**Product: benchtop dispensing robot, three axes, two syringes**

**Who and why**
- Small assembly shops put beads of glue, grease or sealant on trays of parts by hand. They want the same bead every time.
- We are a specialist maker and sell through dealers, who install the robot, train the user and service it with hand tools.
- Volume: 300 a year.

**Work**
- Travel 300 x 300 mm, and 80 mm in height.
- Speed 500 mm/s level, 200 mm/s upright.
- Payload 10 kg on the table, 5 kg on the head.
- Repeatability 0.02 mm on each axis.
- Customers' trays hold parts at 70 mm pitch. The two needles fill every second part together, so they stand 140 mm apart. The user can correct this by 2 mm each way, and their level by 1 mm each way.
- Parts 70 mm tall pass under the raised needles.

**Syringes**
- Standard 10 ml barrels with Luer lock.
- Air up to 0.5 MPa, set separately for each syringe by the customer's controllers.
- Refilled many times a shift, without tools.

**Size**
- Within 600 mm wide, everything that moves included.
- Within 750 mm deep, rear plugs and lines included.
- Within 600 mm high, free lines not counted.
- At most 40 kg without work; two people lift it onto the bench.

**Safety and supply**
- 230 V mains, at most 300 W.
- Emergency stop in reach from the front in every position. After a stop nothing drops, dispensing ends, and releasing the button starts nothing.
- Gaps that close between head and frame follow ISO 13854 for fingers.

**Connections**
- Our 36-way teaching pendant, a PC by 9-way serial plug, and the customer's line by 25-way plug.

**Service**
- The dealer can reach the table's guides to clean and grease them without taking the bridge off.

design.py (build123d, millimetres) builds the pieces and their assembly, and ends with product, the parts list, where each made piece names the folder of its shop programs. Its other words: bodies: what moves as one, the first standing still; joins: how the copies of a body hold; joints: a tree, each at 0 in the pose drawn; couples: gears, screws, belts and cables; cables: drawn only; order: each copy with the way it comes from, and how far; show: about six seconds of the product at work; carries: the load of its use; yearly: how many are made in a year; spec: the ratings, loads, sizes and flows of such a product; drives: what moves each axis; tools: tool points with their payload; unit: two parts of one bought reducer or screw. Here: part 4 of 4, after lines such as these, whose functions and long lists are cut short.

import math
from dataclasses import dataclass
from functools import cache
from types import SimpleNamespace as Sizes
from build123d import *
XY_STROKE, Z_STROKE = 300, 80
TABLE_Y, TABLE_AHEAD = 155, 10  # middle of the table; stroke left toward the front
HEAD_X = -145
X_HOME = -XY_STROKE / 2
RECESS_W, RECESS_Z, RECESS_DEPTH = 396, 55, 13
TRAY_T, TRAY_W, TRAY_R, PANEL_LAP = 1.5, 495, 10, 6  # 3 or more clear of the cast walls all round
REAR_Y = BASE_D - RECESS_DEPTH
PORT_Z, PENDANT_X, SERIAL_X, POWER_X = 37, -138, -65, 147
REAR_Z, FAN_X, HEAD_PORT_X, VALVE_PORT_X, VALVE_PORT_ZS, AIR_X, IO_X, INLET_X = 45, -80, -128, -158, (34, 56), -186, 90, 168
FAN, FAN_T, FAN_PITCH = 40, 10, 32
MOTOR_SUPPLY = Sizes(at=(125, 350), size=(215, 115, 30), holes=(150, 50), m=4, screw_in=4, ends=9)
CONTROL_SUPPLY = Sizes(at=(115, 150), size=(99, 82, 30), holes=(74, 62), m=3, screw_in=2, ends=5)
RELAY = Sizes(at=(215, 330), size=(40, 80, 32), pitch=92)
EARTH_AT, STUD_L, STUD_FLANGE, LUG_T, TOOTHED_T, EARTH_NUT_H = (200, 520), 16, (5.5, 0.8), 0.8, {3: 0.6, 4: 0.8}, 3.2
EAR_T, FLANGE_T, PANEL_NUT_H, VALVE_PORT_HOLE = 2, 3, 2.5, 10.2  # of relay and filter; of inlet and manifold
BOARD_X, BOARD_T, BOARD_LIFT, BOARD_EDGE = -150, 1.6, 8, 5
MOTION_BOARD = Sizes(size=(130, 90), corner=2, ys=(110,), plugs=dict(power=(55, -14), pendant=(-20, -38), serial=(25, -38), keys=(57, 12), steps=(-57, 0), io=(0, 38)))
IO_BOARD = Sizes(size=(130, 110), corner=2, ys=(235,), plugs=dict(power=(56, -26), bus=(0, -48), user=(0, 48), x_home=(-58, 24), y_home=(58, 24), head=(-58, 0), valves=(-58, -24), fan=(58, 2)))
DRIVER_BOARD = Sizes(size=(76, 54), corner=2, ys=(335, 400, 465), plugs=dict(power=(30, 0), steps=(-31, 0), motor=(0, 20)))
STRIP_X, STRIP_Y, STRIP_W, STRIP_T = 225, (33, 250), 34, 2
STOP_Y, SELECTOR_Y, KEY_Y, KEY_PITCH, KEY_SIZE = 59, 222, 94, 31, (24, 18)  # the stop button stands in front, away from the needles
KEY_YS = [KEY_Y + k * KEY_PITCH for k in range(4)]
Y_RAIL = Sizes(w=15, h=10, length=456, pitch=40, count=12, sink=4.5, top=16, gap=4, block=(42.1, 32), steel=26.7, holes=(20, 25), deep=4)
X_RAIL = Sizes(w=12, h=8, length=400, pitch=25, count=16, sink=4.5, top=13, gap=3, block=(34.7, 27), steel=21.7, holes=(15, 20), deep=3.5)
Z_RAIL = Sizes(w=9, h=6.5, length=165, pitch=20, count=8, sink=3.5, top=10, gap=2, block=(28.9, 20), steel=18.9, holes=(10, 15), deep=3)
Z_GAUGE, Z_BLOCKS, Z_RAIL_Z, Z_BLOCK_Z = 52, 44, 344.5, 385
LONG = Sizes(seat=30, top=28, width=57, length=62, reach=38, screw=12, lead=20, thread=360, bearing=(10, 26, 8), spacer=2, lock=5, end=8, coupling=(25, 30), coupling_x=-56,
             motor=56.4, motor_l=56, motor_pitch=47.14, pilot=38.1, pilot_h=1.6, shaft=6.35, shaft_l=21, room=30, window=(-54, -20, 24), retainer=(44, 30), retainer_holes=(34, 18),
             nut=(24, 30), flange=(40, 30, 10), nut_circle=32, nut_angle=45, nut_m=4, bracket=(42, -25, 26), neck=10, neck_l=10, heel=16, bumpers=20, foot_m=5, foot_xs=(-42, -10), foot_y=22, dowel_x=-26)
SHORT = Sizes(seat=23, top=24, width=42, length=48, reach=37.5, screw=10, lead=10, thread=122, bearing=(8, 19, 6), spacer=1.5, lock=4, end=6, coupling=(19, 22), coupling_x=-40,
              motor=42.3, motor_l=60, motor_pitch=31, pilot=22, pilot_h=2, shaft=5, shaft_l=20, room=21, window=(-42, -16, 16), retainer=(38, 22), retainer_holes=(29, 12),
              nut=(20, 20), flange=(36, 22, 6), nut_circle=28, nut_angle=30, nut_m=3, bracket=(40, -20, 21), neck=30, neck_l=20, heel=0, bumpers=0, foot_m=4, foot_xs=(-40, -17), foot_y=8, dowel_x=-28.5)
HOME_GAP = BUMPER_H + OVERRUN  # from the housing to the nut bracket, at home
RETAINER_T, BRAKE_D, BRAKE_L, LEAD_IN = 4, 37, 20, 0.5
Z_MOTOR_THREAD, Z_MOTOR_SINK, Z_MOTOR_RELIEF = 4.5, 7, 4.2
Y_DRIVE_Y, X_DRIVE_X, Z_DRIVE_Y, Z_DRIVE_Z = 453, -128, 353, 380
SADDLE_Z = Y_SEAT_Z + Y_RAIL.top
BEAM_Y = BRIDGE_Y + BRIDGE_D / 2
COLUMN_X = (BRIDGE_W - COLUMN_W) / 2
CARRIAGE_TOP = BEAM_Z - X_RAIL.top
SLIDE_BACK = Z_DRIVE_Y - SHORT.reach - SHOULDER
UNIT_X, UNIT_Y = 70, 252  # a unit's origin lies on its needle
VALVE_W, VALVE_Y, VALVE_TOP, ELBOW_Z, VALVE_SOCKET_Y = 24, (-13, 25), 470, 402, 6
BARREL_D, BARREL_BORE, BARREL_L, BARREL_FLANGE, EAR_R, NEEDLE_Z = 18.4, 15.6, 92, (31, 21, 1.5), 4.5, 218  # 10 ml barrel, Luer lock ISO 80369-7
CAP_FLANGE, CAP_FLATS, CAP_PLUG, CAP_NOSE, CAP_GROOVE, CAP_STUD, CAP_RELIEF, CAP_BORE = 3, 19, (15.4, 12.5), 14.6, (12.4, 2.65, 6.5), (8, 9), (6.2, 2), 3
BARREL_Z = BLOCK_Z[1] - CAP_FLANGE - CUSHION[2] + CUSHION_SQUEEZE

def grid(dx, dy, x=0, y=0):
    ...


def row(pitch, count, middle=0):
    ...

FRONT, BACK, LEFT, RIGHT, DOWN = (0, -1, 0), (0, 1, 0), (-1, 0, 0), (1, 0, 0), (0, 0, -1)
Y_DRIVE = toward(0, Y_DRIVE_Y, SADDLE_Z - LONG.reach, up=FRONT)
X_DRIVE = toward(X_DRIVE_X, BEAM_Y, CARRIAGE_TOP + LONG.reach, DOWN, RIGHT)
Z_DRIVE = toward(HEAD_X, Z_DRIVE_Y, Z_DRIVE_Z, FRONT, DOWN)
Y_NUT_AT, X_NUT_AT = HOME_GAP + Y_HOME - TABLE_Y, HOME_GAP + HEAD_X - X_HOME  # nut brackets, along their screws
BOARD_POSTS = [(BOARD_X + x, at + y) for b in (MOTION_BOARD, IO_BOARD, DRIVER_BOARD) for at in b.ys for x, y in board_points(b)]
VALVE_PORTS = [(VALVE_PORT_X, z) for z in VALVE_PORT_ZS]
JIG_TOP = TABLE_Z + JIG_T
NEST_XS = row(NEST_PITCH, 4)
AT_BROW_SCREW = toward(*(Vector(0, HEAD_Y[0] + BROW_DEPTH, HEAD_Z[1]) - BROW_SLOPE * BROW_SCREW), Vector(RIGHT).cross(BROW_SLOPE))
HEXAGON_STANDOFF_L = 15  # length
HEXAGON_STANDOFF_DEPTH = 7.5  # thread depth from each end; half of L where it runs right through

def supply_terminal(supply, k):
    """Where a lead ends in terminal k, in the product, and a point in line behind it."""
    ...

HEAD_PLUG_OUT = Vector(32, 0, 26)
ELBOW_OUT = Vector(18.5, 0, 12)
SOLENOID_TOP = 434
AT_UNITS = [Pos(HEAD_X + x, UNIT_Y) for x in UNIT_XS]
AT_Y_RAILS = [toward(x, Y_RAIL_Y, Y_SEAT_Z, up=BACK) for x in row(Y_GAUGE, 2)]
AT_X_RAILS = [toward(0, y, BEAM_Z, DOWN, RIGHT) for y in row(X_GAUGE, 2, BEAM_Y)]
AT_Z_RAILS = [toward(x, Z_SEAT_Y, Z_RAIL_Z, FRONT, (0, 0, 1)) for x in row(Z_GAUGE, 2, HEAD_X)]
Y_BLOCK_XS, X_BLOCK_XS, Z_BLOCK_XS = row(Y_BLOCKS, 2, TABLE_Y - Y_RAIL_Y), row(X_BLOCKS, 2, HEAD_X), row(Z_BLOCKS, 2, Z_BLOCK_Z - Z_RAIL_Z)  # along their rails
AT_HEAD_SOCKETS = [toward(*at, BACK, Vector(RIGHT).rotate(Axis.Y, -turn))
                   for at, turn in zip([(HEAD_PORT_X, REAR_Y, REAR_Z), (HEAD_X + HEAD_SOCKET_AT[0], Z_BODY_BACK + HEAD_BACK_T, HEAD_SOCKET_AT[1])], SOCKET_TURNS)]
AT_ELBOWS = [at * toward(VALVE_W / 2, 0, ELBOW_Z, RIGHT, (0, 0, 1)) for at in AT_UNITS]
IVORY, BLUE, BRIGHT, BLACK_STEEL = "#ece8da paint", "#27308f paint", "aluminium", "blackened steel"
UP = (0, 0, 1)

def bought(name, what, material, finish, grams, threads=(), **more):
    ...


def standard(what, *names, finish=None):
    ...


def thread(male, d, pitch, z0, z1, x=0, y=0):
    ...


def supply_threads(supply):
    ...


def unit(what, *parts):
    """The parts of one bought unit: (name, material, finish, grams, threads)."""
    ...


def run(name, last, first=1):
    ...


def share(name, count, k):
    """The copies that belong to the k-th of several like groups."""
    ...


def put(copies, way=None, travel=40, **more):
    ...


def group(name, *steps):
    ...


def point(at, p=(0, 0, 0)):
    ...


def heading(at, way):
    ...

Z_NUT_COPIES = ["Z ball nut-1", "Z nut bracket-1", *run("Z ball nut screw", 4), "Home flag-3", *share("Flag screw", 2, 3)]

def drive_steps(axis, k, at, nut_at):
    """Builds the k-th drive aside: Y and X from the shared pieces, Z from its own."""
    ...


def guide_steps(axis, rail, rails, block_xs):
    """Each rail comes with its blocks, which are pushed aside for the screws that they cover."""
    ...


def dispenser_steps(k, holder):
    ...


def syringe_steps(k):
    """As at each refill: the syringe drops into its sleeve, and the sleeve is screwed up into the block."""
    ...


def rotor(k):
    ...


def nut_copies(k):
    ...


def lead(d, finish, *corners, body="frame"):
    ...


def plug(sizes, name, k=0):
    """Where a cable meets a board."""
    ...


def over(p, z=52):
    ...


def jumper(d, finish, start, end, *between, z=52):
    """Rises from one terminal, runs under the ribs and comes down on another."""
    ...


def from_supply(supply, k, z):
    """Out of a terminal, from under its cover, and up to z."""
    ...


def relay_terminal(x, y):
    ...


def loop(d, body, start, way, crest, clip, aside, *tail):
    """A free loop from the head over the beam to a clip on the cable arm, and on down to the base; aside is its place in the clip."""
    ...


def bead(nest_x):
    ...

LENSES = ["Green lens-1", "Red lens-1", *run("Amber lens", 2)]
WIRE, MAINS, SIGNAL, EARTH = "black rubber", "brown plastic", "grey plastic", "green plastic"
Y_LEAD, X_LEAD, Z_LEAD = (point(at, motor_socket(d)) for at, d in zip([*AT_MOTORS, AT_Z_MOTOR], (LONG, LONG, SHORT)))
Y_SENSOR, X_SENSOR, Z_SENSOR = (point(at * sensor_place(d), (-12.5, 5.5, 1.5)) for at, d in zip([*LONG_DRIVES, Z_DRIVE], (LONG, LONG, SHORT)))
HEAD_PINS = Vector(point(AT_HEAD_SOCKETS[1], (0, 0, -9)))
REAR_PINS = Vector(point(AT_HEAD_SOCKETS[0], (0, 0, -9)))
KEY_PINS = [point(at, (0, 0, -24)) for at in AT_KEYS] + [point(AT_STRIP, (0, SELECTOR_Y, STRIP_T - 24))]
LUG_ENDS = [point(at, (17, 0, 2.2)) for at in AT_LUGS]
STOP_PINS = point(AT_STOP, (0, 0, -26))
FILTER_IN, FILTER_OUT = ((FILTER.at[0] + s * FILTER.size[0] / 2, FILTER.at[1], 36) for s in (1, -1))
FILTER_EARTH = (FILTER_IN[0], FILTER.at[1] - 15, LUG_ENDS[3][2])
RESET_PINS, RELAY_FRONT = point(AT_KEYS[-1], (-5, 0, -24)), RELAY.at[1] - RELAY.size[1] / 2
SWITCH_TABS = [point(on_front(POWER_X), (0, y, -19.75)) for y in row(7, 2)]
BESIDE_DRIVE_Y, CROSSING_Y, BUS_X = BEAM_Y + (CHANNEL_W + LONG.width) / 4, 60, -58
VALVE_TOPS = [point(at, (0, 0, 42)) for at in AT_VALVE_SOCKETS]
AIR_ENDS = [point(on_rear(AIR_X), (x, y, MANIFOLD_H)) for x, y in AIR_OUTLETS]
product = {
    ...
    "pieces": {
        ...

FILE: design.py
        **unit("NEMA stepper motor 23, 56 x 56, D shaft 6.35, 1.2 N m, 2.8 A", ("Motor", "laminated steel", "black paint", 680), ("Motor shaft", "stainless steel 303", "ground steel", 18)),
        **unit("NEMA stepper motor 17, 42 x 60, D shaft 5 x 20, 0.65 N m, 2.1 A, with spring-applied brake 0.3 N m, 24 V 5 W",
               ("Z motor", "laminated steel", "black paint", 485, [thread(False, 3, 0.5, 0, -Z_MOTOR_THREAD, x, y) for x, y in grid(SHORT.motor_pitch, SHORT.motor_pitch)]),
               ("Z motor shaft", "stainless steel 303", "ground steel", 15), ("Z brake", "mild steel S235", "zinc steel", 120)),
        **unit("angular contact ball bearing 7000, 10 x 26 x 8", ("Fixed bearing inner ring", "bearing steel", "ground steel", 6), ("Fixed bearing outer ring", "bearing steel", "ground steel", 14)),
        **unit("angular contact ball bearing 719/8, 8 x 19 x 6", ("Z bearing inner ring", "bearing steel", "ground steel", 2), ("Z bearing outer ring", "bearing steel", "ground steel", 5)),
        **standard("BEARING 608", "Far bearing inner ring", "Far bearing outer ring"), **standard("ISO4035 M10x1", "Lock nut"), **standard("ISO4035 M8x1", "Z lock nut"),
        **bought("Bearing spacer", "support ring DIN 988, 10 x 14 x 2", "spring steel", "bright steel", 1.2),
        **bought("Z bearing spacer", "support ring DIN 988, 8 x 11 x 1.5", "spring steel", "bright steel", 0.5),
        **bought("Circlip", "shaft circlip DIN 471 8 x 0.8, groove 7.6 x 0.9", "spring steel", "blackened spring steel", 0.24, flexible=True),
        **bought("Coupling", "double disc coupling 25 x 30, clamp hubs, bores 6.35 and 8, 2 N m", "aluminium", BRIGHT, 32),
        **bought("Z coupling", "double disc coupling 19 x 22, clamp hubs, bores 5 and 6, 1 N m", "aluminium", BRIGHT, 14),
        **unit("urethane bumper 12 x 9, 95 Shore A, with stud M4 x 6", *[(name, "rubber", "black rubber", 2, [thread(True, 4, 0.7, 0, -6)]) for name in ("Home bumper", "Far bumper")]),
        **bought("Column lead bush", "cable bush for an 18 mm hole, bore 15, 14 long", "rubber", "black rubber", 1.3),
        **bought("Neck shim", "shim ring 5 x 10 x 0.5, steel, DIN 988", "steel", "bright steel", 0.23), **bought("Z neck shim", "shim ring 4 x 8 x 0.5, steel, DIN 988", "steel", "bright steel", 0.15),
        **bought("Line clip", "nylon P-clip 12 mm, 10 wide, M4, black", "pa6", "black plastic", 0.95), **bought("Head cable clip", "nylon P-clip 10 mm, 10 wide, M4, black", "pa6", "black plastic", 0.85),
        **bought("Switch boot", "insulating boot for a rocker switch 19.2 x 13", "rubber", "black rubber", 4.5), **bought("Inlet boot", "insulating boot for a fused C14 inlet", "rubber", "black rubber", 9.5),
        **bought("Barrel cushion", "rubber washer 15 x 20 x 3, 50 Shore A", "rubber NBR", "black rubber", 0.5),
        **bought("Home sensor", "slotted optical sensor, slot 5, 24 V, NPN", "pbt", "black plastic", 3),
        **bought("Foot", "rubber foot with stud 30 x 15, M8 x 20, 40 kg", "rubber", "black rubber", 28, [thread(True, 8, 1.25, 0, 20)]),
        **unit("switching power supply in a vented case with terminal cover, 230 V to 36 V, 200 W, 5.6 A, 215 x 115 x 30",
               ("Motor supply", "aluminium", BRIGHT, 660, supply_threads(MOTOR_SUPPLY)), ("Motor supply cover", "pc", "clear", 2)),
        **unit("switching power supply in a vented case with terminal cover, 230 V to 24 V, 50 W, 2.2 A, 99 x 82 x 30",
               ("Control supply", "aluminium", BRIGHT, 230, supply_threads(CONTROL_SUPPLY)), ("Control supply cover", "pc", "clear", 1)),
        **bought("Safety relay", "safety relay, two channels, monitored manual reset, coil 24 V, three force-guided make contacts 48 V DC 6 A and one break contact for signalling", "pa66", "yellow plastic", 150),
        **bought("Mains filter", "mains filter 250 V 6 A, with insulated leads and earth tab", "steel", "zinc steel", 110),
        **bought("Mains inlet", "IEC appliance inlet C14, 10 A, with fuse T4A, screwed", "pa6", "black plastic", 18),
        **bought("Fan", "axial fan 40 x 40 x 10, 24 V 1.5 W, 11 m3/h", "pbt", "black plastic", 16),
        **unit("snap-in mains rocker switch, cut-out 19.2 x 13, 2-pole, 250 V 10 A", ("Power switch", "pa66", "black plastic", 3), ("Power rocker", "pa66", "black plastic", 1)),
        **unit("ribbon socket, 36 ways, panel mount", ("Pendant socket shell", "steel", "nickel", 12), ("Pendant socket insert", "pbt", "#1d2470 plastic", 9)),
        **unit("D-sub socket, 9 ways, panel mount", ("Serial socket shell", "steel", "nickel", 4), ("Serial socket insert", "pbt", "#cfc8b4 plastic", 3)),
        **unit("D-sub socket, 25 ways, panel mount", ("IO socket shell", "steel", "nickel", 7), ("IO socket insert", "pbt", "black plastic", 6)),
        **bought("Jack screw", "D-sub jack screw M3 x 8", "brass", "nickel", 1, [thread(True, 3, 0.5, 0, -8)]),
        **unit("illuminated push button 16 mm, lens 24 x 18, two make contacts, 24 V 1 A, lamp a bare 2 V LED without resistor", ("Key body", "pa66", "black plastic", 7, [thread(True, 16, 1, 0, -12)]), ("Green lens", "pc", "#3fd24a plastic", 1.5),
               ("Red lens", "pc", "#c8283c plastic", 1.5), ("Amber lens", "pc", "#f08a28 plastic", 1.5)),
        **unit("mushroom emergency stop switch for a 16 mm hole, 29 mm head, twist release, 2 NC", ("Stop button body", "pa6", "black plastic", 10, [thread(True, 16, 1, 0, -10)]), ("Stop button head", "pa6", "#a01824 plastic", 6)),
        **bought("Programme switch", "push-wheel code switch, two digits, snap-in, 24 V", "pa66", "black plastic", 10),
        **bought("Panel nut", "thin panel nut M16x1, hexagon 19, 2.5 thick, brass", "brass", "nickel", 2.6, [thread(False, 16, 1, 0, PANEL_NUT_H)]),
        **bought("Valve socket nut", "thin panel nut M10x0.75, hexagon 12, 2 thick, brass", "brass", "nickel", 0.9, [thread(False, 10, 0.75, 0, 2)]),
        **bought("Head socket", "circular panel socket 16 mm with flat, 10 poles, keyed, 60 V 5 A", "brass", "nickel", 16, [thread(True, 16, 1, 0, -9), thread(True, 14, 1, 2, 10)]),
        **bought("Head plug", "circular cable plug 16 mm, 10 poles, keyed, angled, with cable clamp, 60 V 5 A", "pa66", "black plastic", 28, [thread(False, 14, 1, 2, 10.5)]),
        **bought("Valve socket", "circular panel socket 10 mm, 4 poles, keyed, 30 V 2 A", "brass", "nickel", 6, [thread(True, 10, 0.75, 0, -6), thread(True, 10, 0.75, 2, 10)]),
        **bought("Valve plug", "circular cable plug 10 mm, 4 poles, keyed, 30 V 2 A", "brass", "dark nickel", 14, [thread(False, 10, 0.75, 2, 10.5)]),
        **bought("Air manifold", "push-in manifold, two separate ways, each tube 6 to tube 4, 10 bar", "pbt", "black plastic", 12),
        **bought("Air elbow", "push-in elbow M5, 4 mm tube, swivelling, 10 bar", "brass", "nickel", 5, [thread(True, 5, 0.8, 0, -4)]),
        **bought("Solenoid valve", "3/2 solenoid valve 15 mm, flange ported, with gasket, 24 V 2.5 W, 7 bar", "pbt", "black plastic", 36),
        **unit("syringe barrel 10 ml with piston, Luer lock", ("Barrel", "PP", "clear", 7), ("Piston", "HDPE", "white plastic", 1)),
        **bought("Needle", "dispensing needle 20 gauge, 1/4 inch, Luer lock", "stainless steel", "white plastic", 0.5),
        **bought("Thumb screw", "knurled thumb screw M4 x 16, head 10 x 10", "steel", BLACK_STEEL, 6, [thread(True, 4, 0.7, 0, -16)]),
        **bought("Micrometer head", "micrometer head 6.5 mm, stem 6", "steel", "chrome", 10),
        **bought("Earth terminal", "earthing ring lug M4, crimped, 1.5 mm2", "copper", "tin", 0.7),
        **bought("Earth washer", "toothed lock washer DIN 6798 A 4.3", "spring steel", "zinc steel", 0.3),
        **bought("Motor supply washer", "toothed lock washer DIN 6798 A 4.3", "spring steel", "zinc steel", 0.3),
        **bought("Control supply washer", "toothed lock washer DIN 6798 A 3.2", "spring steel", "zinc steel", 0.1),
        **bought("Earth stud", "weld stud ISO 13918 PT, M4 x 16", "steel", "copper", 1.6, [thread(True, 4, 0.7, STUD_FLANGE[1], STUD_L)]),
        **standard("ISO4032 M4", "Earth nut"), **standard("ISO4762 M4x8", "Earth screw"), **standard("ORING 12x2", "O-ring"),
        **standard("ISO10511 M3", "Module nut", "Front panel nut", "Rear panel nut"), **standard("ISO10511 M4", "Clip nut"), **standard("CLINCH M4", "Brow nut"),
        **bought("Y cover standoff", "hexagon standoff M4 x 15, female-female, 7 across flats, brass", "brass", "brass", 4.18, [thread(False, 4, 0.7, z, HEXAGON_STANDOFF_DEPTH) for z in (0, HEXAGON_STANDOFF_L)]),
        **bought("Y cover screw", "ultra-low head socket screw M4 x 8, head 8 x 0.9, painted", "steel", IVORY, 1, [thread(True, 4, 0.7, 0, -8)]),
        **bought("Sleeve set screw", "set screw with nylon tip M4 x 5, socket 2", "steel", BLACK_STEEL, 0.3, [thread(True, 4, 0.7, 1, 5)]),
        **standard("STANDOFF M3x8", "Board standoff"), **standard("ISO4026 M6x6", "Spring plug"), **standard("BALL 4.5", "Spring ball"),
        **standard("ISO2338 4x10", "Tool plate dowel"), **standard("ISO2338 4x12", "Housing dowel", "Table dowel", "Column dowel", "Z body dowel", "Reference pin"),
        **standard("ISO2338 4x14", "Guide pin"), **standard("ISO2338 5x14", "Jig dowel"),
        **standard("ISO4762 M3x8", "Z rail screw", "Z block screw", "Solenoid screw"), **standard("ISO4762 M3x10", "X rail screw", "X block screw", "Y block screw"),
        **standard("ISO4762 M3x10", "Micrometer lock", finish=BLACK_STEEL), **standard("ISO4762 M3x12", "Y rail screw"), **standard("ISO4762 M3x12", "Tool plate screw", "Level screw", finish=BLACK_STEEL),
        **standard("ISO4762 M3x45", "Z motor screw"), **standard("ISO4762 M4x12", "Barrel block screw"), **standard("ISO4762 M4x14", "Motor screw", "Z neck screw"),
        **standard("ISO4762 M4x16", "Holder screw", "Valve body screw", finish=BLACK_STEEL), **standard("ISO4762 M4x18", "Ball nut screw"), **standard("ISO4762 M4x25", "Table screw"),
        **standard("ISO4762 M5x16", "X neck screw", "Z body screw"), **standard("ISO4762 M8x25", "Beam bolt"), **standard("ISO4762 M8x30", "Column bolt"),
        **standard("ISO10642 M3x8", "Head back screw"), **standard("ISO10642 M3x10", "Retainer screw", "Inlet screw"), **standard("ISO7380 M3x4", "Control supply screw"),
        **standard("ISO7380 M3x8", "Sensor screw", "Module screw", "Pendant socket screw"), **standard("ISO7380 M3x10", "Manifold screw"),
        **standard("ISO7380 M3x12", "Z ball nut screw"), **standard("ISO7380 M3x16", "Fan screw"),
        **standard("ISO7380 M3x6", "Flag screw", "Guard screw", "Beam cover screw", "Head cover screw", "Lid screw", "Board screw"),
        **standard("ISO7380 M3x6", "Strip screw", finish=BLACK_STEEL), **standard("ISO7380 M4x6", "Blanking screw", "Brow screw", "Motor supply screw"), **standard("ISO7380 M4x10", "Tray screw", "Cable arm screw"),
        **standard("ISO7380 M4x12", "Standoff screw", "Z drive screw", "Clip screw"), **standard("ISO7380 M5x12", "X drive screw"), **standard("ISO7380 M5x12", "Jig screw", finish=BLACK_STEEL),
        **standard("ISO7380 M5x16", "Y drive screw", "Y neck screw"),
    },
    "bodies": {
        "frame": ["Base-1"],
        "table": ["Saddle-1", "Table-1", "Jig plate-1", *run("Y block", 4), *run("Y block screw", 16), *run("Y neck screw", 2), *run("Reference pin", 2), *run("Table dowel", 2),
                  *run("Table screw", 6), *run("Jig dowel", 2), *run("Jig screw", 3), *nut_copies(1)],
        "head": ["X carriage-1", "Z body-1", "Z housing-1", "Z retainer-1", "Z motor-1", "Z brake-1", "Head back-1", "Head cover-1", "Brow nut-1", "Brow screw-1", "Head socket-2", "Head plug-2", "Panel nut-7",
                 "Home sensor-3", "Home bumper-5", "Far bumper-5", *run("X block", 4), *run("X block screw", 16), *run("X neck screw", 2), *run("Reference pin", 4, 3), *nut_copies(2), *run("Z body dowel", 2),
                 *run("Z body screw", 4), *run("Z rail", 2), *run("Z rail screw", 2 * Z_RAIL.count), *share("Housing dowel", 2, 3), *run("Z bearing outer ring", 2),
                 *share("Retainer screw", 4, 3), *share("Sensor screw", 2, 3), *run("Z motor screw", 4), *run("Z drive screw", 4), *run("Head back screw", 4), *run("Head cover screw", 4)],
        "slide": ["Z slide-1", *Z_NUT_COPIES, "Tool plate-1", "Level holder-1", "Level screw-1", "Tool holder-1", "Spring ball-1", "Return spring-1", "Spring plug-1", "Micrometer head-1", "Micrometer lock-1",
                  *run("Z block screw", 16), *run("Tool plate screw", 6), *run("Guide pin", 5), *[copy for name in ("Z block", "Barrel block screw", "Solenoid screw", "Lid screw") for copy in run(name, 4)],
                  *[copy for name in ("Z neck shim", "Z neck screw", "Tool plate dowel", "Thumb screw", "Holder screw", "Barrel block", "Valve body", "Valve body screw", "Solenoid valve",
                                      "Valve lid", "Air elbow", "Valve socket", "Valve plug", "Air cap", "Barrel cushion", "O-ring", "Barrel", "Piston", "Needle", "Barrel sleeve", "Height ring",
                                      "Sleeve set screw") for copy in run(name, 2)]],
        "Y rotor": rotor(1),
        "X rotor": rotor(2),
        "Z rotor": ["Z ball screw-1", *run("Z bearing inner ring", 2), "Z bearing spacer-1", "Z lock nut-1", "Z coupling-1", "Z motor shaft-1"],
    },
    "joins": [
        *[[pin, holder, "press"] for pins, holder in (
            (share("Housing dowel", 2, 1), "Drive housing-1"), (share("Housing dowel", 2, 2), "Drive housing-2"), (share("Housing dowel", 2, 3), "Z housing-1"),
            ([*run("Table dowel", 2), *run("Reference pin", 2)], "Saddle-1"), (run("Jig dowel", 2), "Table-1"), (run("Reference pin", 4, 3), "X carriage-1"),
            *[(share("Column dowel", 3, k), f"Column-{k}") for k in (1, 2)],
            (run("Z body dowel", 2), "Z body-1"), (run("Tool plate dowel", 2), "Z slide-1"), (run("Guide pin", 5), "Tool plate-1"), (["Brow nut-1"], "Head cover-1"),
            (["Column lead bush-1"], "Base-1"), (["Switch boot-1"], "Power switch-1"), (["Inlet boot-1"], "Mains inlet-1"),
            (run("Board standoff", len(BOARD_POSTS)), "Chassis tray-1")) for pin in pins],
        *[[f"Coupling-{k}", f"{shaft}-{k}", "clamp"] for k in (1, 2) for shaft in ("Motor shaft", "Ball screw")],
        ["Z coupling-1", "Z motor shaft-1", "clamp"], ["Z coupling-1", "Z ball screw-1", "clamp"],
        *[[f"Needle-{k}", f"Barrel-{k}", "press"] for k in (1, 2)],  # Luer taper
        *[[f"{ring}-{k}", f"{seat}-{k}", "press"] for k in (1, 2) for ring, seat in (("Height ring", "Barrel sleeve"), ("Barrel cushion", "Air cap"))],
        ["Earth stud-1", "Chassis tray-1", "weld"],
        ["Power switch-1", "Chassis tray-1", "snap"], ["Programme switch-1", "Button strip-1", "snap"],
    ],
    "joints": [
        {"name": "Y", "type": "slide", "on": "frame", "moves": "table", "at": [0, TABLE_Y, SADDLE_Z], "axis": list(BACK), "range": [-TABLE_AHEAD, XY_STROKE - TABLE_AHEAD]},
        {"name": "X", "type": "slide", "on": "frame", "moves": "head", "at": [HEAD_X, BEAM_Y, CARRIAGE_TOP], "axis": list(RIGHT), "range": [X_HOME - HEAD_X, X_HOME - HEAD_X + XY_STROKE]},
        {"name": "Z", "type": "slide", "on": "head", "moves": "slide", "at": [HEAD_X, SLIDE_BACK, Z_BLOCK_Z], "axis": list(UP), "range": [-Z_STROKE, 0]},
        {"name": "Y screw", "type": "hinge", "on": "frame", "moves": "Y rotor", "at": list(point(Y_DRIVE)), "axis": list(BACK)},
        {"name": "X screw", "type": "hinge", "on": "frame", "moves": "X rotor", "at": list(point(X_DRIVE)), "axis": list(RIGHT)},
        {"name": "Z screw", "type": "hinge", "on": "head", "moves": "Z rotor", "at": list(point(Z_DRIVE)), "axis": list(UP)},
    ],
    "couples": [
        {"follows": "Y screw", "drive": "Y", "ratio": -360 / LONG.lead, "between": ["Ball screw-1", "Ball nut-1"], "unit": True},
        {"follows": "X screw", "drive": "X", "ratio": -360 / LONG.lead, "between": ["Ball screw-2", "Ball nut-2"], "unit": True},
        {"follows": "Z screw", "drive": "Z", "ratio": -360 / SHORT.lead, "between": ["Z ball screw-1", "Z ball nut-1"], "unit": True},
    ],
    # Rated is a third of the holding torque and peak a half, through a screw of 90 %.
    "drives": [
        {"joint": "Y", "by": ["Motor-1", "Motor shaft-1"], "rated": 110, "peak": 170, "speed": 500},
        {"joint": "X", "by": ["Motor-2", "Motor shaft-2"], "rated": 110, "peak": 170, "speed": 500},
        {"joint": "Z", "by": ["Z motor-1", "Z motor shaft-1"], "rated": 120, "peak": 180, "speed": 200, "brake": True},
    ],
    "tools": [{"on": "Tool plate-1", "at": [HEAD_X, UNIT_Y, NEEDLE_Z], "payload_kg": 5}, {"on": "Jig plate-1", "at": [0, TABLE_Y, JIG_TOP], "payload_kg": 10}],
    "carries": [{"on": ["Jig plate-1"], "newtons": 100}, {"on": ["Tool plate-1"], "newtons": 50}],
    # Mains, 230 V (115 V by the motor supply's switch), fused T4A: inlet, filter, two-pole switch, then both supplies. Boots and covers shut in all its terminals.
    # Earth goes from the inlet to its own stud, and on by a wire each to the base and to the filter; toothed washers bond the supplies' cases.
    # 36 V, 5.6 A: motor supply, two make contacts of the safety relay, then the three driver boards (DRV8452: 4 A a phase at the crest; its 55 V leave room for braking).
    # 24 V, 2.2 A: control supply to motion board, IO board and the relay's coil; the relay's third make contact gives the switched 24 V for brake and valves.
    # 3.3 V, 1 A: motion board, by the ribbons to the drivers' logic outputs. The same ribbons wake the drivers.
    # Y and X motors (2.8 A): driver boards 3 and 2, by the trough window and the left column. Z motor (2.1 A, set over SPI): driver board 1, by the head cable.
    # Z brake (0.2 A): IO board output, by the head cable. Solenoid valves (0.1 A each): IO board outputs, by the valve cables. Suppressors let all three drop fast. Fan: IO board.
    # Home sensors Y, X and Z: IO board inputs. Keys and programme switch: motion board. No encoders: the steps are counted from home.
    # Stop button: two opening contacts in the relay's two channels; it cuts the 36 V, lets the brake fall and shuts the valves.
    # The relay's break contact reports the stop to the IO board, which clears its outputs; the programme ends. Freeing the button starts nothing:
    # the relay closes only on the rear amber key, whose second contact has a lead of its own to it. The brake lifts once the Z motor holds, and the axes then go home.
    # Air: each unit has its own way, from its own controller outside the robot, which sets its pressure (5 bar at most): manifold, tube, elbow, valve, air cap, barrel.
    # Each lead from the base to the tray has a bight of 150 or more, so that it is plugged in with the tray down. The boards' lamps are for service.
    "cables": [
        lead(5, MAINS, (INLET_X, REAR_Y - 32, 47), (INLET_X, FILTER_IN[1], 47), FILTER_IN),
        lead(2.5, EARTH, (INLET_X, REAR_Y - 32, 51.5), (INLET_X, 523, 51.5), (192, 523, 51.5), (EARTH_AT[0], 552, 40), (EARTH_AT[0], 552, LUG_ENDS[0][2]), LUG_ENDS[0]),
        lead(2.5, EARTH, LUG_ENDS[1], *[(x, y, LUG_ENDS[1][2]) for x, y in ((EARTH_AT[0], 398), (217, 398), (217, 492), (COLUMN_X, 492), (COLUMN_X, 418))], (COLUMN_X, 418, LUG_ENDS[2][2]), LUG_ENDS[2]),
        lead(2.5, EARTH, LUG_ENDS[3], (164, EARTH_AT[1], FILTER_EARTH[2]), (150, *FILTER_EARTH[1:]), FILTER_EARTH),
        lead(5, MAINS, FILTER_OUT, (56, FILTER_OUT[1], 36), (56, 78, 36), (POWER_X, 78, SWITCH_TABS[0][2]), SWITCH_TABS[0]),
        lead(5, MAINS, SWITCH_TABS[1], (POWER_X, 62, SWITCH_TABS[1][2]), (170, 96, 36), (170, *supply_terminal(CONTROL_SUPPLY, 4)[1][1:]), *reversed(supply_terminal(CONTROL_SUPPLY, 4))),
        lead(5, MAINS, *supply_terminal(CONTROL_SUPPLY, 3), (124.5, 238, 54), (121, 475.5, 54), *reversed(supply_terminal(MOTOR_SUPPLY, 7))),
        lead(3, WIRE, *from_supply(MOTOR_SUPPLY, 2, 60), (190, 405, 60), over(relay_terminal(-10, 32), 60), relay_terminal(-10, 32)),
        lead(3, WIRE, *from_supply(CONTROL_SUPPLY, 1, 60), (190, 238, 60), over(relay_terminal(-10, -32), 60), relay_terminal(-10, -32)),
        lead(3, WIRE, STOP_PINS, over(STOP_PINS, 37), (236, 90, 37), (236, 228, 37), (214, 228, 37), (214, 140, 37), (192, 140, 37), (192, 236, 37), (STRIP_X - 3, 268, 37), (STRIP_X - 3, RELAY_FRONT, 37)),
        lead(2.5, WIRE, RESET_PINS, over(RESET_PINS, 27), (RESET_PINS[0], 75, 27), (238, 75, 27), (238, 230, 27), (227, 250, 27), (227, RELAY_FRONT, 27)),
        lead(4, WIRE, (RELAY.at[0] - RELAY.size[0] / 2 + 4, RELAY_FRONT, 42), (199, 260, 50), (199, CROSSING_Y, 50), (BUS_X, CROSSING_Y, 50),
             (BUS_X, DRIVER_BOARD.ys[0], 50), over(plug(DRIVER_BOARD, "power"), 50), plug(DRIVER_BOARD, "power")),
        *[jumper(4, WIRE, plug(DRIVER_BOARD, "power", k), plug(DRIVER_BOARD, "power", k + 1), z=44) for k in (0, 1)],
        lead(3, WIRE, (RELAY.at[0] - 8, RELAY_FRONT, 42), (207, 260, 56), (207, CROSSING_Y + 4, 56), (BUS_X + 6, CROSSING_Y + 4, 56),
             (BUS_X + 6, plug(IO_BOARD, "power")[1], 56), over(plug(IO_BOARD, "power"), 56), plug(IO_BOARD, "power")),
        lead(3, WIRE, *supply_terminal(CONTROL_SUPPLY, 0), (64, 217.5, 54), (64, CROSSING_Y - 5, 54), (-70, CROSSING_Y - 5, 54), over(plug(MOTION_BOARD, "power"), 54), plug(MOTION_BOARD, "power")),
        *[jumper(4, SIGNAL, plug(MOTION_BOARD, "steps"), plug(DRIVER_BOARD, "steps", k), (-225 + 4 * k, 150), (-225 + 4 * k, DRIVER_BOARD.ys[k] - 25), z=44 + 5 * k) for k in range(3)],
        jumper(4, SIGNAL, plug(MOTION_BOARD, "io"), plug(IO_BOARD, "bus"), z=44),
        *[lead(4, SIGNAL, (x, RECESS_DEPTH + 6.5, PORT_Z), (x, 34, PORT_Z), (plug(MOTION_BOARD, name)[0], 54, 46), over(plug(MOTION_BOARD, name), 46), plug(MOTION_BOARD, name))
          for x, name in ((PENDANT_X, "pendant"), (SERIAL_X, "serial"))],
        *[lead(2.5, SIGNAL, a, over(a, 58), over(b, 58), b) for a, b in zip(KEY_PINS, KEY_PINS[1:])],
        lead(2.5, WIRE, *[(STRIP_X + 5, y, z) for y, z in ((SELECTOR_Y, KEY_PINS[-1][2]), (SELECTOR_Y, 52), (KEY_YS[-1], 52), (KEY_YS[-1], KEY_PINS[-1][2]))]),  # the switch's common
        lead(4, SIGNAL, KEY_PINS[0], over(KEY_PINS[0], 46), (214, 78, 46), (214, 55, 46), (-62, 55, 46), (-96, 45, 70), (-190, 45, 70), (-190, 78, 70), over(plug(MOTION_BOARD, "keys"), 70), plug(MOTION_BOARD, "keys")),
        lead(5, SIGNAL, (IO_X, REAR_Y - 6.5, REAR_Z), (IO_X, 553, REAR_Z), (48, 535, 50), (48, CROSSING_Y - 10, 50), (-48, CROSSING_Y - 10, 44), (-48, 300, 44),
             (-110, 300, 44), over(plug(IO_BOARD, "user"), 44), plug(IO_BOARD, "user")),
        lead(2.5, WIRE, (FAN_X + 18, REAR_Y - TRAY_T - FAN_T, REAR_Z - 9), (-68, 540, 38), (-68, plug(IO_BOARD, "fan")[1], 38), over(plug(IO_BOARD, "fan"), 38), plug(IO_BOARD, "fan")),
        lead(5, WIRE, Y_LEAD, (-48, Y_LEAD[1] - 2, Y_LEAD[2]), (-84, 552, 76), (-205, 552, 76), (-205, 518, 76), (BOARD_X, 518, 76), (BOARD_X, 518, 43),
             over(plug(DRIVER_BOARD, "motor", 2), 43), plug(DRIVER_BOARD, "motor", 2)),
        lead(2.5, WIRE, Y_SENSOR, (-76, Y_SENSOR[1], Y_SENSOR[2]), (-76, 375, 40), (-80, 375, 70), (-190, 375, 70), (-190, 355, 70), (-92, 355, 70), (-92, 300, 70), (-92, 285, 40),
             over(plug(IO_BOARD, "y_home"), 40), plug(IO_BOARD, "y_home")),
        lead(5, WIRE, X_LEAD, (X_LEAD[0], BEAM_Y, 140), (-COLUMN_X, BEAM_Y - 2, 110), (-COLUMN_X, BEAM_Y - 2, 66), (-95, 460, 66), (-95, 420, 66),
             over(plug(DRIVER_BOARD, "motor", 1), 66), plug(DRIVER_BOARD, "motor", 1)),
        lead(2.5, WIRE, X_SENSOR, (X_SENSOR[0] + BESIDE_DRIVE_Y - X_SENSOR[1], BESIDE_DRIVE_Y, X_SENSOR[2]), (-COLUMN_X, BESIDE_DRIVE_Y, X_SENSOR[2]), (-COLUMN_X, BESIDE_DRIVE_Y, 245), (-COLUMN_X, BEAM_Y + 4, 130),
             (-COLUMN_X, BEAM_Y + 4, 40), (-230, 335, 40), (-230, 335, 72), (-120, 335, 72), (-120, 315, 72), (-228, 315, 72), (-228, 285, 40), (-228, plug(IO_BOARD, "x_home")[1], 40),
             over(plug(IO_BOARD, "x_home"), 40), plug(IO_BOARD, "x_home")),

        lead(5, WIRE, REAR_PINS, REAR_PINS + (0, -30, 0), (-100, 500, 56), (-100, 380, 56), over(plug(DRIVER_BOARD, "motor"), 56), plug(DRIVER_BOARD, "motor")),
        lead(3, WIRE, REAR_PINS + (-4, 0, 0), REAR_PINS + (-4, -20, 0), (-222, 500, 36), (-222, plug(IO_BOARD, "head")[1] + 20, 36),
             over(plug(IO_BOARD, "head"), 38), plug(IO_BOARD, "head")),
        *[lead(3, WIRE, (x, REAR_Y - 6, z), (x, 545, z), (-215, 510, 56), (-215, plug(IO_BOARD, "valves")[1] + 30, 56), over(plug(IO_BOARD, "valves"), 56), plug(IO_BOARD, "valves")) for x, z in VALVE_PORTS],
        lead(3, WIRE, HEAD_PINS + (-2, 0, -4), (HEAD_X - 28, 313, Z_LEAD[2]), (HEAD_X, 313, Z_LEAD[2]), Z_LEAD, body="head"),
        lead(2, WIRE, HEAD_PINS + (-3, 0, 4), (HEAD_X - 29, Z_DRIVE_Y, HEAD_PINS.Z + 4), (HEAD_X - BRAKE_D / 2, Z_DRIVE_Y, HEAD_PINS.Z + 4), body="head"),
        lead(2, WIRE, Z_SENSOR, (HEAD_X - 30, Z_SENSOR[1], Z_SENSOR[2]), (HEAD_X - 30, 362, 420), (HEAD_X - 32, 362, HEAD_PINS.Z), HEAD_PINS + (-6, 0, 0), body="head"),
        *[lead(1.5, colour, *[point(at, (x, *p)) for p in ((VALVE_SOCKET_Y, VALVE_TOP - 6), (VALVE_SOCKET_Y, 453), (15, 443), (15, SOLENOID_TOP))], body="slide")
          for at in AT_UNITS for x, colour in ((-1.5, "red plastic"), (1.5, WIRE))],
        loop(10, "head", point(AT_HEAD_SOCKETS[1], HEAD_PLUG_OUT), heading(AT_HEAD_SOCKETS[1], RIGHT), (HEAD_X - 85, 500, 600), 1, (0, 0), (HEAD_PORT_X, REAR_Y + HEAD_PLUG_OUT.Z, 125),
             point(AT_HEAD_SOCKETS[0], HEAD_PLUG_OUT)),
        *[loop(5, "slide", VALVE_TOPS[k], UP, (VALVE_TOPS[k][0], 420, 660), 0, (x, 0), (-136 + x, 630, 175), (VALVE_PORT_X, 667 - 12 * k, 100),
               (VALVE_PORT_X, 667 - 12 * k, VALVE_PORT_ZS[k]), VALVE_TOPS[k + 2]) for k, x in enumerate(row(6, 2))],
        *[loop(4, "slide", point(at, ELBOW_OUT), UP, (point(at, ELBOW_OUT)[0] - 10, 420, 650), 0, (0, y), (-138, 630 + 2 * y, 175), (end[0] - 8 * k, 640, 110 + 14 * k),
               (end[0], 635, end[2]), end) for k, (at, end, y) in enumerate(zip(AT_ELBOWS, AIR_ENDS, row(7.2, 2)))],
    ],
    "order": [
        put("Base-1"), put([*run("Blanking screw", 4), "Column lead bush-1"], UP, 20),
        *guide_steps("Y", Y_RAIL, AT_Y_RAILS, Y_BLOCK_XS),
        drive_steps("Y", 1, Y_DRIVE, Y_NUT_AT), put("@Y drive", UP, 90), put(run("Y drive screw", 6), DOWN, 30),
        group("saddle", put("Saddle-1"), put([*run("Table dowel", 2), *run("Reference pin", 2)], UP, 20)), put(share("Neck shim", 2, 1), UP, 20),
        put("@saddle", UP, 20), put(run("Y block screw", 16), UP, 20), put(run("Y neck screw", 2), UP, 25),
        put(run("Y cover standoff", 4), UP, 25), put(run("Standoff screw", 4), DOWN, 95), put("Y cover-1", UP, 30), put(run("Y cover screw", 4), UP, 20),
        group("table", put("Table-1"), put(run("Jig dowel", 2), UP, 20)), put("@table", UP, 20), put(run("Table screw", 6), UP, 40),
        *[step for k in (1, 2) for step in (group(f"column {k}", put(f"Column-{k}"), put(share("Column dowel", 3, k)[:2], DOWN, 20), put(f"Column dowel-{3 * k}", UP, 20)),
                                            put(f"@column {k}", UP, 20))],
        put(run("Column bolt", 4), DOWN, 105), put("Earth washer-3", DOWN, 75), put("Earth terminal-3", DOWN, 75), put("Earth screw-1", DOWN, 85),
        # Beam and head are joined on the bench, rails upward, so that every screw under the beam is driven in the open.
        group("beam", put("Beam-1"), *guide_steps("X", X_RAIL, AT_X_RAILS, X_BLOCK_XS), drive_steps("X", 2, X_DRIVE, X_NUT_AT), put("@X drive", DOWN, 90), put(run("X drive screw", 6), UP, 25),
              put("Screw guard-1", DOWN, 25), put(run("Guard screw", 4), DOWN, 25), put(share("Neck shim", 2, 2), DOWN, 20),
              group("head", put("Z body-1"), put(run("Z body dowel", 2), DOWN, 20), drive_steps("Z", 3, Z_DRIVE, HOME_GAP), put("@Z drive", FRONT, 80), put(run("Z drive screw", 4), BACK, 20),
                    *guide_steps("Z", Z_RAIL, AT_Z_RAILS, Z_BLOCK_XS), put(run("Z neck shim", 2), FRONT, 20),
                    group("Z slide", put("Z slide-1"), put(run("Tool plate dowel", 2), FRONT, 20)), put("@Z slide", FRONT, 20), put(run("Z block screw", 16), FRONT, 25), put(run("Z neck screw", 2), FRONT, 30),
                    group("X carriage", put("X carriage-1"), put(["Far bumper-5", *run("Reference pin", 4, 3)], UP, 20)), put("@X carriage", DOWN, 25), put(run("Z body screw", 4), DOWN, 30),
                    group("head back", put("Head back-1"), put("Head socket-2", BACK, 20), put("Panel nut-7", FRONT, 20)), put("@head back", BACK, 20), put(run("Head back screw", 4), BACK, 15),
                    group("head cover", put("Head cover-1"), put("Brow nut-1", heading(AT_BROW_SCREW, DOWN), 10), put("Brow screw-1", heading(AT_BROW_SCREW, UP), 15)),
                    put("@head cover", FRONT, 100), put(run("Head cover screw", 2), LEFT, 15), put(run("Head cover screw", 4, 3), RIGHT, 15)),
              put("@head", path=[[0, 0, -25], [0, -200, 0]]), put(run("X block screw", 16), DOWN, 25), put(run("X neck screw", 2), DOWN, 30)),
        put("@beam", UP, 30), put(run("Beam bolt", 4), UP, 90), put("Beam cover-1", path=[[0, 0, 85], [0, 150, 0]]), put("Beam cover screw-1", FRONT, 15), put(run("Beam cover screw", 4, 2), BACK, 15),
        group("cable arm", put("Cable arm-1"), put(["Line clip-1", "Head cable clip-1"], BACK, 20), put(run("Clip screw", 2), BACK, 20), put(run("Clip nut", 2), FRONT, 20)),
        put("@cable arm", BACK, 20), put(run("Cable arm screw", 2), BACK, 130),
        group("tool plate", put("Tool plate-1"), put(run("Guide pin", 5), FRONT, 20)), put("@tool plate", FRONT, 20), put(run("Tool plate screw", 6), FRONT, 25),
        *dispenser_steps(2, "Tool holder-1"), put("Micrometer head-1", RIGHT, 30), put("Micrometer lock-1", UP, 20), *[put(copy, LEFT, 45) for copy in ("Spring ball-1", "Return spring-1", "Spring plug-1")],
        *dispenser_steps(1, "Level holder-1"), put("Level screw-1", UP, 20), *syringe_steps(1), *syringe_steps(2), put("Jig plate-1", UP, 20), put(run("Jig screw", 3), UP, 20),
        group("buttons", put("Button strip-1"), *[put([f"Key body-{k + 1}", lens], UP, 35) for k, lens in enumerate(LENSES)],
              put(["Stop button body-1", "Stop button head-1"], UP, 35), put(run("Panel nut", 5), DOWN, 35), put("Programme switch-1", UP, 35)),
        put("@buttons", UP, 35), put(run("Strip screw", 2), UP, 15),
        group("tray", put("Chassis tray-1"), put("Earth stud-1", UP, 20), put(run("Board standoff", len(BOARD_POSTS)), DOWN, 20),
              *[put(f"Earth {copy}", UP, 20) for copy in ("washer-1", "terminal-1", "nut-1", "terminal-2", "terminal-4", "washer-2", "nut-2")],
              put(["Pendant socket shell-1", "Pendant socket insert-1"], FRONT, 20), put(run("Pendant socket screw", 2), FRONT, 20),
              put(["Serial socket shell-1", "Serial socket insert-1"], FRONT, 20), put(run("Jack screw", 2), FRONT, 20), put(run("Front panel nut", 4), BACK, 20),
              put(["Power switch-1", "Power rocker-1"], FRONT, 30), put(["IO socket shell-1", "IO socket insert-1"], BACK, 20), put(run("Jack screw", 4, 3), BACK, 20),
              put(["Mains inlet-1", "Air manifold-1", "Head socket-1", *run("Valve socket", 4, 3)], BACK, 40), put(["Panel nut-6", *run("Valve socket nut", 2)], FRONT, 20), put("Fan-1", UP, 60),
              put([*run("Inlet screw", 2), *run("Manifold screw", 2), *run("Fan screw", 4)], BACK, 30), put(run("Rear panel nut", 10), FRONT, 20), put("Switch boot-1", BACK, 20), put("Inlet boot-1", FRONT, 20),
              *[put([f"{supply} supply-1", f"{supply} supply cover-1"], UP, 70) for supply in ("Motor", "Control")], put(["Safety relay-1", "Mains filter-1"], UP, 70),
              put([*run("Motor supply washer", 4), *run("Control supply washer", 4)], DOWN, 15),
              put([*run("Motor supply screw", 4), *run("Control supply screw", 4), *run("Module screw", 4)], DOWN, 15),
              put(run("Module nut", 4), UP, 40), put(["Motion board-1", "IO board-1", *run("Driver board", 3)], UP, 60), put(run("Board screw", len(BOARD_POSTS)), UP, 20)),
        put("@tray", DOWN, 75), put(run("Tray screw", 6), DOWN, 20), put(run("Foot", 4), DOWN, 30),
        put([*run("Head plug", 2), *run("Valve plug", 4, 3)], BACK, 20), put(run("Valve plug", 2), UP, 20),
    ],
    "show": [*bead(NEST_XS[0]), *bead(NEST_XS[1]), {"move": {"X": 0, "Y": 0, "Z": 0}, "seconds": 0.8}],
    "spec": {"grams": 35000, "volts": 230, "watts": 300,
             "flows": [{"of": "air", "bar": 5, "in": list(point(elbow, ELBOW_OUT - (2, 0, 0))), "out": list(point(at, (0, 0, BARREL_Z - CAP_PLUG[1] - 3))), "bore": 2}
                       for at, elbow in zip(AT_UNITS, AT_ELBOWS)]},
}
